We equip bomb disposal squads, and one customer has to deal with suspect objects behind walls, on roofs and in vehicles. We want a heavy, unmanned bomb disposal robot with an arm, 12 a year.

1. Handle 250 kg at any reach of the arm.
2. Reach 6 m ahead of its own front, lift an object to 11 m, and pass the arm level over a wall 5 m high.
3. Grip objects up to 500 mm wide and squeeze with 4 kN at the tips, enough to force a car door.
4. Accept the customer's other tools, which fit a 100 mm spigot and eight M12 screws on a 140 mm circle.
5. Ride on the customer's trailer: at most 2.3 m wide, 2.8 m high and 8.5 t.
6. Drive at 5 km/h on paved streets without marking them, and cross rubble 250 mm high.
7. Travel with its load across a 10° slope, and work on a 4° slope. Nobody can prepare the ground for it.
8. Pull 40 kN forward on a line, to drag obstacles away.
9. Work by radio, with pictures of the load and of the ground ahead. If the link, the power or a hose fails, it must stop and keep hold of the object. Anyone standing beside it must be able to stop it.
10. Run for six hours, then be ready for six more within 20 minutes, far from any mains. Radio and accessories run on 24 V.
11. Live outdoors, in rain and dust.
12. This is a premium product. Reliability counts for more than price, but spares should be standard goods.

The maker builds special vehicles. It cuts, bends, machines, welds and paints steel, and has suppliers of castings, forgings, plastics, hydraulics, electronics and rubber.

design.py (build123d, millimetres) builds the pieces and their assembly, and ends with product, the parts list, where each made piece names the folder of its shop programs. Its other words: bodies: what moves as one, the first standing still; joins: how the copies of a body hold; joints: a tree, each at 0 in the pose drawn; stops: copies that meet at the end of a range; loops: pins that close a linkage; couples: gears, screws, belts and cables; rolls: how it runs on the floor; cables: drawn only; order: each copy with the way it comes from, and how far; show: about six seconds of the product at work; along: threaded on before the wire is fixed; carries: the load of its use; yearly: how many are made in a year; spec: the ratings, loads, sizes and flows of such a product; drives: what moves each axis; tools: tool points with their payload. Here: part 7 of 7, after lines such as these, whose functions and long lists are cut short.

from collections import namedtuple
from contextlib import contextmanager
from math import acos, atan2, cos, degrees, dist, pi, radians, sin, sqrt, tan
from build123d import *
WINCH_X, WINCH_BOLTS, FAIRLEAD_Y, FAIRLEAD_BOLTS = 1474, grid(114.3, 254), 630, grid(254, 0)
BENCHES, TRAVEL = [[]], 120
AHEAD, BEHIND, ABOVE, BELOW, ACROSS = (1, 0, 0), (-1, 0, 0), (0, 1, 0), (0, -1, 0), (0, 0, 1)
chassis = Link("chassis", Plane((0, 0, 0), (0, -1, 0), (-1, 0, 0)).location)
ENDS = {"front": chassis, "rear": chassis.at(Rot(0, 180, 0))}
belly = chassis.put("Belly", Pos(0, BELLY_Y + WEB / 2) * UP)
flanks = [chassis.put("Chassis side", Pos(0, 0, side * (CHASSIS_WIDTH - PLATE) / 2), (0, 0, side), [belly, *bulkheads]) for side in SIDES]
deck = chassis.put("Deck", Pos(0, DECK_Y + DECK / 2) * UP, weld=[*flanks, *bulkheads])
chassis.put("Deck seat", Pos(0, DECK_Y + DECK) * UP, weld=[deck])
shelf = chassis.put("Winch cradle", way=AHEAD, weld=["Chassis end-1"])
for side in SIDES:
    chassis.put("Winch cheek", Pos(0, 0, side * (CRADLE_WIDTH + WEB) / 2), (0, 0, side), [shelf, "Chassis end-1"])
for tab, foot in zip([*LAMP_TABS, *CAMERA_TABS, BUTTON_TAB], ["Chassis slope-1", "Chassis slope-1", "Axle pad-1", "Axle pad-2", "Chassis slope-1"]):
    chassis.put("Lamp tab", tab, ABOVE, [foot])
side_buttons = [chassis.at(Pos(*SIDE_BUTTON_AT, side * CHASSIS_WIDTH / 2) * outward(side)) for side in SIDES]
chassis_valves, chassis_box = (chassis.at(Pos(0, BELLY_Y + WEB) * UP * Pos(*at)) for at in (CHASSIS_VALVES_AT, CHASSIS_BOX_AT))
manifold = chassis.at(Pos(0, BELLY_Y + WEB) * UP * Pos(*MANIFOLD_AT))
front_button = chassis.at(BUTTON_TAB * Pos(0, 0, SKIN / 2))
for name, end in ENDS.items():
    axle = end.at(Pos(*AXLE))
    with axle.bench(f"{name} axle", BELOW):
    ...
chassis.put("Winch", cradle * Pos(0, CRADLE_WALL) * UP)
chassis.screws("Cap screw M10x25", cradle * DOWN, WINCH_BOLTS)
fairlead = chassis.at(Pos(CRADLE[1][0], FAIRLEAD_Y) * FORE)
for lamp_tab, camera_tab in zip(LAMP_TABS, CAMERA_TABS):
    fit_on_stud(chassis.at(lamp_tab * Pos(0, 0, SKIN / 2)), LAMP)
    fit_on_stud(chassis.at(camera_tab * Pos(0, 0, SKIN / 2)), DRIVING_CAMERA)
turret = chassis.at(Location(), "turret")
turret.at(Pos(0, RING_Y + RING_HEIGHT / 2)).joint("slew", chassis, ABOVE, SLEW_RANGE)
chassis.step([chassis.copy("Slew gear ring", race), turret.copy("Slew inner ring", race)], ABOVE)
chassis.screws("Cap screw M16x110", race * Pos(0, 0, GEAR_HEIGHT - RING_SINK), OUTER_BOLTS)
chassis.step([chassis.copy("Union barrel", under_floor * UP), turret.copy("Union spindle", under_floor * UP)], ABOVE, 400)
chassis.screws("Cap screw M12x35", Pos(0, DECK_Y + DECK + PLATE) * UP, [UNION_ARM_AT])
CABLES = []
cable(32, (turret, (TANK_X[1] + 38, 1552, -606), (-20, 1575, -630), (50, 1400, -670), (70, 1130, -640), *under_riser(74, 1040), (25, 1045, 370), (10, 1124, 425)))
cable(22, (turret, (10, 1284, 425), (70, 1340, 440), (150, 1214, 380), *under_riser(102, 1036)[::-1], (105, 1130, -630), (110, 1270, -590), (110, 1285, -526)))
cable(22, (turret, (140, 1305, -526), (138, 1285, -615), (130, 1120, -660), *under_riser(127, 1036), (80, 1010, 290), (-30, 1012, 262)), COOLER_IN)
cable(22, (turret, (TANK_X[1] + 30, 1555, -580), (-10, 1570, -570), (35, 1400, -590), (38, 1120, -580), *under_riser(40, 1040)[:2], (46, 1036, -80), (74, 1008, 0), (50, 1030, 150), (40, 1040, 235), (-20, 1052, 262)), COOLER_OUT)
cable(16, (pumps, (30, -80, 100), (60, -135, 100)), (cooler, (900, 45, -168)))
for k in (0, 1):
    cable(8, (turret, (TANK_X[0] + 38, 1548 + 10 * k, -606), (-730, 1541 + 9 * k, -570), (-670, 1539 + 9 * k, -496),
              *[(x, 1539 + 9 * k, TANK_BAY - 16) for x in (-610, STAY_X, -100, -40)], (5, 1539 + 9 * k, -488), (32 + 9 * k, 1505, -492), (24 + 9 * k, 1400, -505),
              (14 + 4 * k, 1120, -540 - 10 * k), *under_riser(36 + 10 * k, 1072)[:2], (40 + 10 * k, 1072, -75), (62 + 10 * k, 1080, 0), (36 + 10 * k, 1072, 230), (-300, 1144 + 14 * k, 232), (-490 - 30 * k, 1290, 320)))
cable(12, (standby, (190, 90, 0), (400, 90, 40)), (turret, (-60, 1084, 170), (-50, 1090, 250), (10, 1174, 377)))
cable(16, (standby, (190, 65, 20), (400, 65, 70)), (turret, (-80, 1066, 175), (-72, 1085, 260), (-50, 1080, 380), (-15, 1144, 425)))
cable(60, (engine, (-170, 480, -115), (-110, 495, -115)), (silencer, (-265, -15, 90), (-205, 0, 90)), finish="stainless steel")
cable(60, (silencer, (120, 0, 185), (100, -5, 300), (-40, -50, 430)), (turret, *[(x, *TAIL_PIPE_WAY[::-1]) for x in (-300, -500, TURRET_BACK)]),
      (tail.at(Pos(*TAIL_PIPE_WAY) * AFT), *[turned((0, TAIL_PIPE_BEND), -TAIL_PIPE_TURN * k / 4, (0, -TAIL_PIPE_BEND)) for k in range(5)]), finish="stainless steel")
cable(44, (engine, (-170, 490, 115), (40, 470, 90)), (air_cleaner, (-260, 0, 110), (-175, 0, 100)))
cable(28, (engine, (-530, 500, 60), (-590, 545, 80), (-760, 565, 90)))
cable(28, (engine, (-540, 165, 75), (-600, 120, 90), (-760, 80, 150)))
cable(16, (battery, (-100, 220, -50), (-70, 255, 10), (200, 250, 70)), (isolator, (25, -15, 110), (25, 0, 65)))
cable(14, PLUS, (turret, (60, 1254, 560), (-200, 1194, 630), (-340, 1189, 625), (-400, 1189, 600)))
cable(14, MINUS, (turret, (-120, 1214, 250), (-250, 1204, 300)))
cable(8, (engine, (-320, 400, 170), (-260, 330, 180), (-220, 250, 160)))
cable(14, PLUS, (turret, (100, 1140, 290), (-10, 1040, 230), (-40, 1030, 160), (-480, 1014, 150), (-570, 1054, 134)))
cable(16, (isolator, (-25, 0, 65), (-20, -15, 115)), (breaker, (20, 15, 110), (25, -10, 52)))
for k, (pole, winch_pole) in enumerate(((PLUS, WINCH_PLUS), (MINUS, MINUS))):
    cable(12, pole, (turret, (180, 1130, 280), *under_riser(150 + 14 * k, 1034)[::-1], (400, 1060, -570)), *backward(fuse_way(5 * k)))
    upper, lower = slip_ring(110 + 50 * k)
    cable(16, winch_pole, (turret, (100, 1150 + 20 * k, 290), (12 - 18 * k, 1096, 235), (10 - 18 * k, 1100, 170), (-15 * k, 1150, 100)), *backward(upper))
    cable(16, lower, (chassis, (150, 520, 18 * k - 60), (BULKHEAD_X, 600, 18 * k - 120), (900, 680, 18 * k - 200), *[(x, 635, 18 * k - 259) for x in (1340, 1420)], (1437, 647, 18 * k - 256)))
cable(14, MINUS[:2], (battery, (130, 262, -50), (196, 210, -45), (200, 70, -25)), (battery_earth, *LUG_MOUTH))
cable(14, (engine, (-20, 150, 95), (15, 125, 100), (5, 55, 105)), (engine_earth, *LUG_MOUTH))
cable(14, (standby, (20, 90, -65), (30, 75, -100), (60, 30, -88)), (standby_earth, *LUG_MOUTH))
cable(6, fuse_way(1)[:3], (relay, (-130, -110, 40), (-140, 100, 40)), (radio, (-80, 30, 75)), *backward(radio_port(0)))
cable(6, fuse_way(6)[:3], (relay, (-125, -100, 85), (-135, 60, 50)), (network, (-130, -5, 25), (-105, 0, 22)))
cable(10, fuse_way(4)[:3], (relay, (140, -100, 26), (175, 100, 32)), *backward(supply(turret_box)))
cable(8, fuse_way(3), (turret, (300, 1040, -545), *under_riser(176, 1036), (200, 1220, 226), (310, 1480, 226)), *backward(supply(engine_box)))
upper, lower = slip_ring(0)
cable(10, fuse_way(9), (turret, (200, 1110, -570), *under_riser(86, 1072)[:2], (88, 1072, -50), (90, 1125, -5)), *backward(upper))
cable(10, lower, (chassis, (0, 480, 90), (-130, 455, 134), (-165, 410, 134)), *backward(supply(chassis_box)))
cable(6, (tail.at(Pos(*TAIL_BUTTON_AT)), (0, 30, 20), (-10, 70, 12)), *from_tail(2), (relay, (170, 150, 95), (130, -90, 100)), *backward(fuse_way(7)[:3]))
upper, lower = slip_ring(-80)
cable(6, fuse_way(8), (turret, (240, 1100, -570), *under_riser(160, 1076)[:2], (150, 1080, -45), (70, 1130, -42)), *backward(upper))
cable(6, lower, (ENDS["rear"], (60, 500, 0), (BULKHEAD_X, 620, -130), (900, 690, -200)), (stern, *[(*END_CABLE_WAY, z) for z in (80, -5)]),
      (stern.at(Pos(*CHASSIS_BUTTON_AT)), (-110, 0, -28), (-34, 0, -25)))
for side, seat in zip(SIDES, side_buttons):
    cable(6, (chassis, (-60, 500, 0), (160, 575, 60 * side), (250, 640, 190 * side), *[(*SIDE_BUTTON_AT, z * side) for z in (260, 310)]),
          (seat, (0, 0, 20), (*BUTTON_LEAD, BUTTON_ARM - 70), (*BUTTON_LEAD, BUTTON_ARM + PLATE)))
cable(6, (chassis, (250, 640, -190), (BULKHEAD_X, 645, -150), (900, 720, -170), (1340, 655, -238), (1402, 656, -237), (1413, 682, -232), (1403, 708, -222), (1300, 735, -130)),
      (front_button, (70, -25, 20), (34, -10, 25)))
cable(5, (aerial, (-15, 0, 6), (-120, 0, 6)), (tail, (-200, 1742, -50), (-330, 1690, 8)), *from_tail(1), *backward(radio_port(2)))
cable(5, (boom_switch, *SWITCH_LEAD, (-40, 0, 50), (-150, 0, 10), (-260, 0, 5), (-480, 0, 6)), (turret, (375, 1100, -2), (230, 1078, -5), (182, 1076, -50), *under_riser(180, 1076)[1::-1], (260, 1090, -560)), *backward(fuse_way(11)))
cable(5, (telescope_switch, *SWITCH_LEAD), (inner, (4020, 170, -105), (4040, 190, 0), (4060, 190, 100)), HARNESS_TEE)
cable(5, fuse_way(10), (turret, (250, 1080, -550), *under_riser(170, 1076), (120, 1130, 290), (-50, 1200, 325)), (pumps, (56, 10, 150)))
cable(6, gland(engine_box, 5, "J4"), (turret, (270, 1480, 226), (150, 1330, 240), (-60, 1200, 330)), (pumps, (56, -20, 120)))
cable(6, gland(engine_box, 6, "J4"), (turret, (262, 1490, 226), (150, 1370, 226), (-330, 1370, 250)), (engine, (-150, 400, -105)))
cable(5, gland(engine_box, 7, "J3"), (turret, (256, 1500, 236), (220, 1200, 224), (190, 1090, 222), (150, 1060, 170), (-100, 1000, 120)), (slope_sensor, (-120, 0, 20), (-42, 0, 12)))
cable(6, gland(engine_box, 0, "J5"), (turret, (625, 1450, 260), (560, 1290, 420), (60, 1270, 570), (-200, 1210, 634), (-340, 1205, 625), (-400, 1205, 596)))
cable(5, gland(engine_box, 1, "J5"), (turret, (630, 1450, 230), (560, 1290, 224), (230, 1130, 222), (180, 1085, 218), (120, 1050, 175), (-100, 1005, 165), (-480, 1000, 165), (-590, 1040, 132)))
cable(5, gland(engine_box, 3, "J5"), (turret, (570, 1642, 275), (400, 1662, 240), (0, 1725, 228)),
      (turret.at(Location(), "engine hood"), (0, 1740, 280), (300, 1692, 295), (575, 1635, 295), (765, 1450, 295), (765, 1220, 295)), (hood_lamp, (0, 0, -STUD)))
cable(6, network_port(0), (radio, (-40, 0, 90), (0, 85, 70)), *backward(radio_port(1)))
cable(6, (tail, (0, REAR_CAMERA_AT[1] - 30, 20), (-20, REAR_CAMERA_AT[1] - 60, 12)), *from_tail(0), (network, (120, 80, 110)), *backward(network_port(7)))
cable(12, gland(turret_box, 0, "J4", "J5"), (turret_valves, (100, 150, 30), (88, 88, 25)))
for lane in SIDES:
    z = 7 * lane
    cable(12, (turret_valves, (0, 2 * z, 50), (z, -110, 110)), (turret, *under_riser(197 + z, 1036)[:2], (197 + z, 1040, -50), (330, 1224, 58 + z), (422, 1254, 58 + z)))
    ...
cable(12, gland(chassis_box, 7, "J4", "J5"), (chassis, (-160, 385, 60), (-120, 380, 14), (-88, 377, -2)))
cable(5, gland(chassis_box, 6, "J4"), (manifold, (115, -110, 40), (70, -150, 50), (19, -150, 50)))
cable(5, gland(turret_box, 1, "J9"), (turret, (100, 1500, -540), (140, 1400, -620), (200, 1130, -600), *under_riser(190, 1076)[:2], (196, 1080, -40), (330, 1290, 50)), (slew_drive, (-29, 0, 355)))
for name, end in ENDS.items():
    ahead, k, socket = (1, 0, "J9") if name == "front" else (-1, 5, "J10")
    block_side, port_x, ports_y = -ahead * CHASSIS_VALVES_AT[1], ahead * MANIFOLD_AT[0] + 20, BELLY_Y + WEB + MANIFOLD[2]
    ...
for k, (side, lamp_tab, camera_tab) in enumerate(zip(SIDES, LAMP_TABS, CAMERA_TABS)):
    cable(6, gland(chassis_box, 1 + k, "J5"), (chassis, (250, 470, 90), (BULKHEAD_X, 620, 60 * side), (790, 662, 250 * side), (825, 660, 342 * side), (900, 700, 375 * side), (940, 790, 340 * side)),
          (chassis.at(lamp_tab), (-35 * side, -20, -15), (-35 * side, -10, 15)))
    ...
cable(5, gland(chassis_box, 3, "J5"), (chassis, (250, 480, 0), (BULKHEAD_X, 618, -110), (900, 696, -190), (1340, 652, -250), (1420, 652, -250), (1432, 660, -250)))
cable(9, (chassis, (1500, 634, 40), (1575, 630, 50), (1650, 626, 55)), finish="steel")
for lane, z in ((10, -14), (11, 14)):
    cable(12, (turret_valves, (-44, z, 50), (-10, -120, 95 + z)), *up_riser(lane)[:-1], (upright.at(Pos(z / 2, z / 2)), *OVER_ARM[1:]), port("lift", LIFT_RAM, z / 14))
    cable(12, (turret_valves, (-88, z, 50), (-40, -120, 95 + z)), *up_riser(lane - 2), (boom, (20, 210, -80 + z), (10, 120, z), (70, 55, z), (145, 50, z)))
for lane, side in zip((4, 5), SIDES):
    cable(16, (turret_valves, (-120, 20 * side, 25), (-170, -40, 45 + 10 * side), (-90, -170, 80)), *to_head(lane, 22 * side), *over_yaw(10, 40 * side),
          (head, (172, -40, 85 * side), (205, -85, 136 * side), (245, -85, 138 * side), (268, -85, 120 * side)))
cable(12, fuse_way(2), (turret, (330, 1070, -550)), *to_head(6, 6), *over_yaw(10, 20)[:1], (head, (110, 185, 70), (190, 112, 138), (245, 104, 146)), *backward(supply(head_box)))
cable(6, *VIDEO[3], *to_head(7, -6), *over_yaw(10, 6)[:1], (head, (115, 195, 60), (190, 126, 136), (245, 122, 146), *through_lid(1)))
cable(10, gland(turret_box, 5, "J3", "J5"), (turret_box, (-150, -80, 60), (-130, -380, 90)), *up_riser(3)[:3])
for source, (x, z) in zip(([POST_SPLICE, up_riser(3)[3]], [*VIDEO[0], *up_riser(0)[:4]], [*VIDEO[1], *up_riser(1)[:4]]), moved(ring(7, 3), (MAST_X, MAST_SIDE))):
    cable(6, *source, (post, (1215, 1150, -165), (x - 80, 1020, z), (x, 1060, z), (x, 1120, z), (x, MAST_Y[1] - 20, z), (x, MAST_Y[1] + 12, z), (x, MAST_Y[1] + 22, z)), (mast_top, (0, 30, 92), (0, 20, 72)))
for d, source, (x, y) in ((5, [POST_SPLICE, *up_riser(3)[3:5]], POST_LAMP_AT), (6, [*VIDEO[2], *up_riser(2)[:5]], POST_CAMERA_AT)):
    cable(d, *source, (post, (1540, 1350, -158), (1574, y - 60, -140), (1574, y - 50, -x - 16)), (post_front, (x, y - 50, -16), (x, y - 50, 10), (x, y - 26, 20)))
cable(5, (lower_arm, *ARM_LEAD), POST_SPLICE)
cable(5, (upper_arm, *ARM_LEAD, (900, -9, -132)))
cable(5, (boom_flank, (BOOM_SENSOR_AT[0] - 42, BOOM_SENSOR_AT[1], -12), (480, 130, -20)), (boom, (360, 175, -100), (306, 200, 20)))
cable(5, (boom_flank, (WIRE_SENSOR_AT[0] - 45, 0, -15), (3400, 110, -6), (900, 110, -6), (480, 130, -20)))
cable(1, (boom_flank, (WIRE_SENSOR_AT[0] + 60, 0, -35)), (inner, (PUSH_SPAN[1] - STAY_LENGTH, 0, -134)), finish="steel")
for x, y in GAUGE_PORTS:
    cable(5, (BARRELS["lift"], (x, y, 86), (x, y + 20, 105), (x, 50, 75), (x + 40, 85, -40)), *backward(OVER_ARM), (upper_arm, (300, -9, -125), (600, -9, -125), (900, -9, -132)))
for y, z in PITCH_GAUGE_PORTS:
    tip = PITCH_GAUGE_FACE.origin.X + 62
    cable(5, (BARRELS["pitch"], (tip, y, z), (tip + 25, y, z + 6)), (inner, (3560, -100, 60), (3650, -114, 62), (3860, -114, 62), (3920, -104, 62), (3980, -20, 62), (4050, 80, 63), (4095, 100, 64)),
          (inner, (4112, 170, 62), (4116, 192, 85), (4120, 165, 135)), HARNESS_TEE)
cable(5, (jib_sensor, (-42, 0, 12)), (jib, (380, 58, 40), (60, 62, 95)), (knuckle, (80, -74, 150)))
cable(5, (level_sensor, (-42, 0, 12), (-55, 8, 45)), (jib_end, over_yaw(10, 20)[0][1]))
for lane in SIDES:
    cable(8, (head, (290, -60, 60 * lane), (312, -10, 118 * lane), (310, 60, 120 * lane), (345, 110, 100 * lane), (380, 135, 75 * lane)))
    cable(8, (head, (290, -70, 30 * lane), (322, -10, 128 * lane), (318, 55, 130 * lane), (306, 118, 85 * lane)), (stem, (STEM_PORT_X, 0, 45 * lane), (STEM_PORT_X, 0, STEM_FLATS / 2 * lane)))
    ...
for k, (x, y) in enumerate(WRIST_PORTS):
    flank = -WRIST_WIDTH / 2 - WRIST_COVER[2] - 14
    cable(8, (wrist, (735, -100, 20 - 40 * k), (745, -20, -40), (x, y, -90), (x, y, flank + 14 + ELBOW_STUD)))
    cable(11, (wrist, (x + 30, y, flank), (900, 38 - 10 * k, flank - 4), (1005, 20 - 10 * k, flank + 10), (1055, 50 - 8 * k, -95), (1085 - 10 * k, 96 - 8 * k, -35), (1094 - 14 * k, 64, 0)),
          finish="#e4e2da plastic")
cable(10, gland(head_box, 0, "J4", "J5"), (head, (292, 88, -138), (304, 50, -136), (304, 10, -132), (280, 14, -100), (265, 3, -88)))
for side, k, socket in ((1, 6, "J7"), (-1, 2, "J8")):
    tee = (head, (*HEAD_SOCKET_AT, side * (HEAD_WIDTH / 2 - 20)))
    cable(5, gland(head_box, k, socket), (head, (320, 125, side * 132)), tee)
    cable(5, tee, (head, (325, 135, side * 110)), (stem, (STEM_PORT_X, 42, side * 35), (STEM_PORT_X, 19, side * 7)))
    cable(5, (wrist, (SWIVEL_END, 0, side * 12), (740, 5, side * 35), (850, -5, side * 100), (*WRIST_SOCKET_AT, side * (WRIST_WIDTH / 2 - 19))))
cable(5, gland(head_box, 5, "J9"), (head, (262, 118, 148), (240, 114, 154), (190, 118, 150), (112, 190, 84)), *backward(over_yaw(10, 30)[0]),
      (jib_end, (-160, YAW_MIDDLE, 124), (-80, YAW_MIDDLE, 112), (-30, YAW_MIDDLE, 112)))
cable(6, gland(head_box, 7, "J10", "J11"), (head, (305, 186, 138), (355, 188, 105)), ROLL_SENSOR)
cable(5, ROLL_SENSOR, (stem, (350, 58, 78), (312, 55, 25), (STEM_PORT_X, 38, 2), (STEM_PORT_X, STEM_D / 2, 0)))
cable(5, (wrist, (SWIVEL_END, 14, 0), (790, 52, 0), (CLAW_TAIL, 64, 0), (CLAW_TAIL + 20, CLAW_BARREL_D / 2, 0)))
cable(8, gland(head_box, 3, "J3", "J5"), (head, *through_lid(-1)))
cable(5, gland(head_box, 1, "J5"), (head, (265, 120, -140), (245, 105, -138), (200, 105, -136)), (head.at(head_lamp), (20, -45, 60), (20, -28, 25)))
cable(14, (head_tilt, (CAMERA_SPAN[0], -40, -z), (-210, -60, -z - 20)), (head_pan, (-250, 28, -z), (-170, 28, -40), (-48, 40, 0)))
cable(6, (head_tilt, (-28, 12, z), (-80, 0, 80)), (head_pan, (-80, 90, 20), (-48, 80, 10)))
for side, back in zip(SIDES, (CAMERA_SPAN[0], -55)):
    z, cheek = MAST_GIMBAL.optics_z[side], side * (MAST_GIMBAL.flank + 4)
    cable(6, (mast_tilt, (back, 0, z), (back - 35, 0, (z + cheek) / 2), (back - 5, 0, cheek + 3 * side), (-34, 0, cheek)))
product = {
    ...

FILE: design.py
    # Rails
    #   24 V main, 250 A fuse: battery 50 Ah behind its isolator, alternator 60 A (8 mm lead). Starter and emergency pump, 63 A (14 mm each). Battery,
    #     engine and emergency pump each have an earth strap (14 mm) to the turret's floor. The winch has both leads (16 mm) through the slip ring's
    #     150 A ways, behind a 125 A breaker: 105 A at its rated power, and 250 A at full pull for seconds. Each of the three carries its contactor.
    #   24 V standing: battery to the fuse box (12 mm pair), and ahead of the safety relay to the radio, 1.3 A, and the network switch, 2.1 A
    #     (5 A fuses, 6 mm each). Link and pictures outlast a stop, and the operator resets the relay by radio.
    #   24 V control, behind the safety relay: a fuse and a harness for each box; no box feeds another. Each inlet takes cores of 1.5 to 4 mm2.
    #     Turret 7 A (15 A, 10 mm), engine 6 A (10 A, 8 mm), chassis 7 A (15 A, 10 mm, slip ring), head 11 A (15 A, 12 mm, 4 mm2 cores),
    #     stow switches and full-stroke solenoid 1 A (3 A, 5 mm each).
    #     Any stop button (6 mm), the tail's or one of the chassis's four in series, or the radio's watchdog contact opens the relay: the engine stops, the valves
    #     centre, the brakes close and the holding valves on the cylinders keep the arm and the grip.
    #   5 V, 0.5 A: the converter on each driver board, which takes 9 to 72 V. A board carries 12 A.
    #   CAN, 250 kbit/s: one trunk of 25 m, chassis - engine - radio - turret - head; the three harnesses in the middle carry the pair out and back.
    #     The 120 ohm termination is switched in on the chassis board and the head board. Sensors and servos hang on stubs of 7 m at most.
    #   Pictures: an Ethernet lead (6 mm) with power from the switch to each of the seven cameras, and one to the radio.
    #   Oil, 210 bar: the 40 cm3 pump, 112 l/min, runs a closed circuit (28 mm pair) to the traction manifold, which divides it among the wheel
    #     motors (22 mm). The 11 cm3 pump, 31 l/min, feeds the turret's valves (22 mm), and through them the head's (16 mm pair) and the chassis's
    #     (10 mm pair). Pitch takes 21 l/min in DN10 (16 mm pair), the jib 9 in DN6 (12 mm pair). Drain lines are left out
    # Each board has twelve outputs of 1.5 A in six pairs; a valve coil takes 0.8 A. A coil draws current only while its pair's high-side switch and its
    # own low-side switch are both on, so that one stuck switch or chafed core starts no move; the read-back finds it, and the pair stays off.
    # A short is held to 3.5 A until then.
    #   Turret board, 11 outputs (12 mm to its valves): two each for the slew motor, whose pressure lifts its brake, riser, lift, telescope and
    #     onward feed; post lamp. Input: slew encoder (5 mm). On its bus: lower arm's inclinometer (5 mm), mast pan and tilt servo (6 mm).
    #   Engine board, 7 outputs: two travel pump coils, fuel solenoid, glow relay, starter relay (6 mm), emergency pump's contactor, hood lamp (5 mm).
    #     On its bus: slope sensor (5 mm).
    #   Chassis board, 11 outputs (12 mm to its valves): one each for brakes and speed range (10 mm to the manifold), two for each steering cylinder
    #     (10 mm); the dividers' bypass (5 mm), winch in and out (5 mm), two lamps (6 mm). Inputs: both steering stroke sensors (5 mm).
    #   Head board, 12 outputs (10 mm to its valves): two each for pitch, jib, yaw, roll and claw, searchlight (6 mm), lamp (5 mm).
    #     Inputs: yaw (5 mm) and roll (6 mm) angle sensors, and through the swivel the claw's stroke sensor (5 mm).
    #     On its bus: accessory sockets, 2 A in all (5 mm; the wrist's through the swivel), pan and tilt servo (8 mm).
    #     On its harness: inclinometers of upper arm, boom, jib and jib end, length sensor, the four pressure sensors (5 mm).
    #   The engine's fan draws air through the floor and the bay wall, and blows it out through the cooler and the counterweight.
    "cables": CABLES,
    # Hatches and lids stand with their units, though they are closed only once the hoses and cables are in
    "order": BENCHES[0],
    "show": [
        {"move": {"roll": 900, "head yaw": 35, "head camera pan": -22, "jaws": 7}, "seconds": 1.2},
        {"light": True, "seconds": 0.3},
        {"move": {"boom lift": -16, "telescope": 600, "head pitch": 12, "claw roll": 82, "mast camera tilt": -20}, "seconds": 1.5},
        {"move": {"jaws": -20}, "seconds": 0.7},
        {"move": {"riser": 35, "boom lift": 12, "telescope": 1400, "head pitch": 20, "jib": 20}, "seconds": 1.8},
        {"move": {"slew": 50, "head yaw": 80, "claw roll": -8, "mast camera tilt": 25, "front steering": 21, "rear steering": -25}, "seconds": 1.5},
    ],
    "spec": {"grams": 7000000, "volts": 24, "loads": [{"on": "Winch-1", "newtons": 40000, "way": chassis.way(AHEAD), "at": chassis.point(WINCH_X, FAIRLEAD_Y, 0)}]},
}
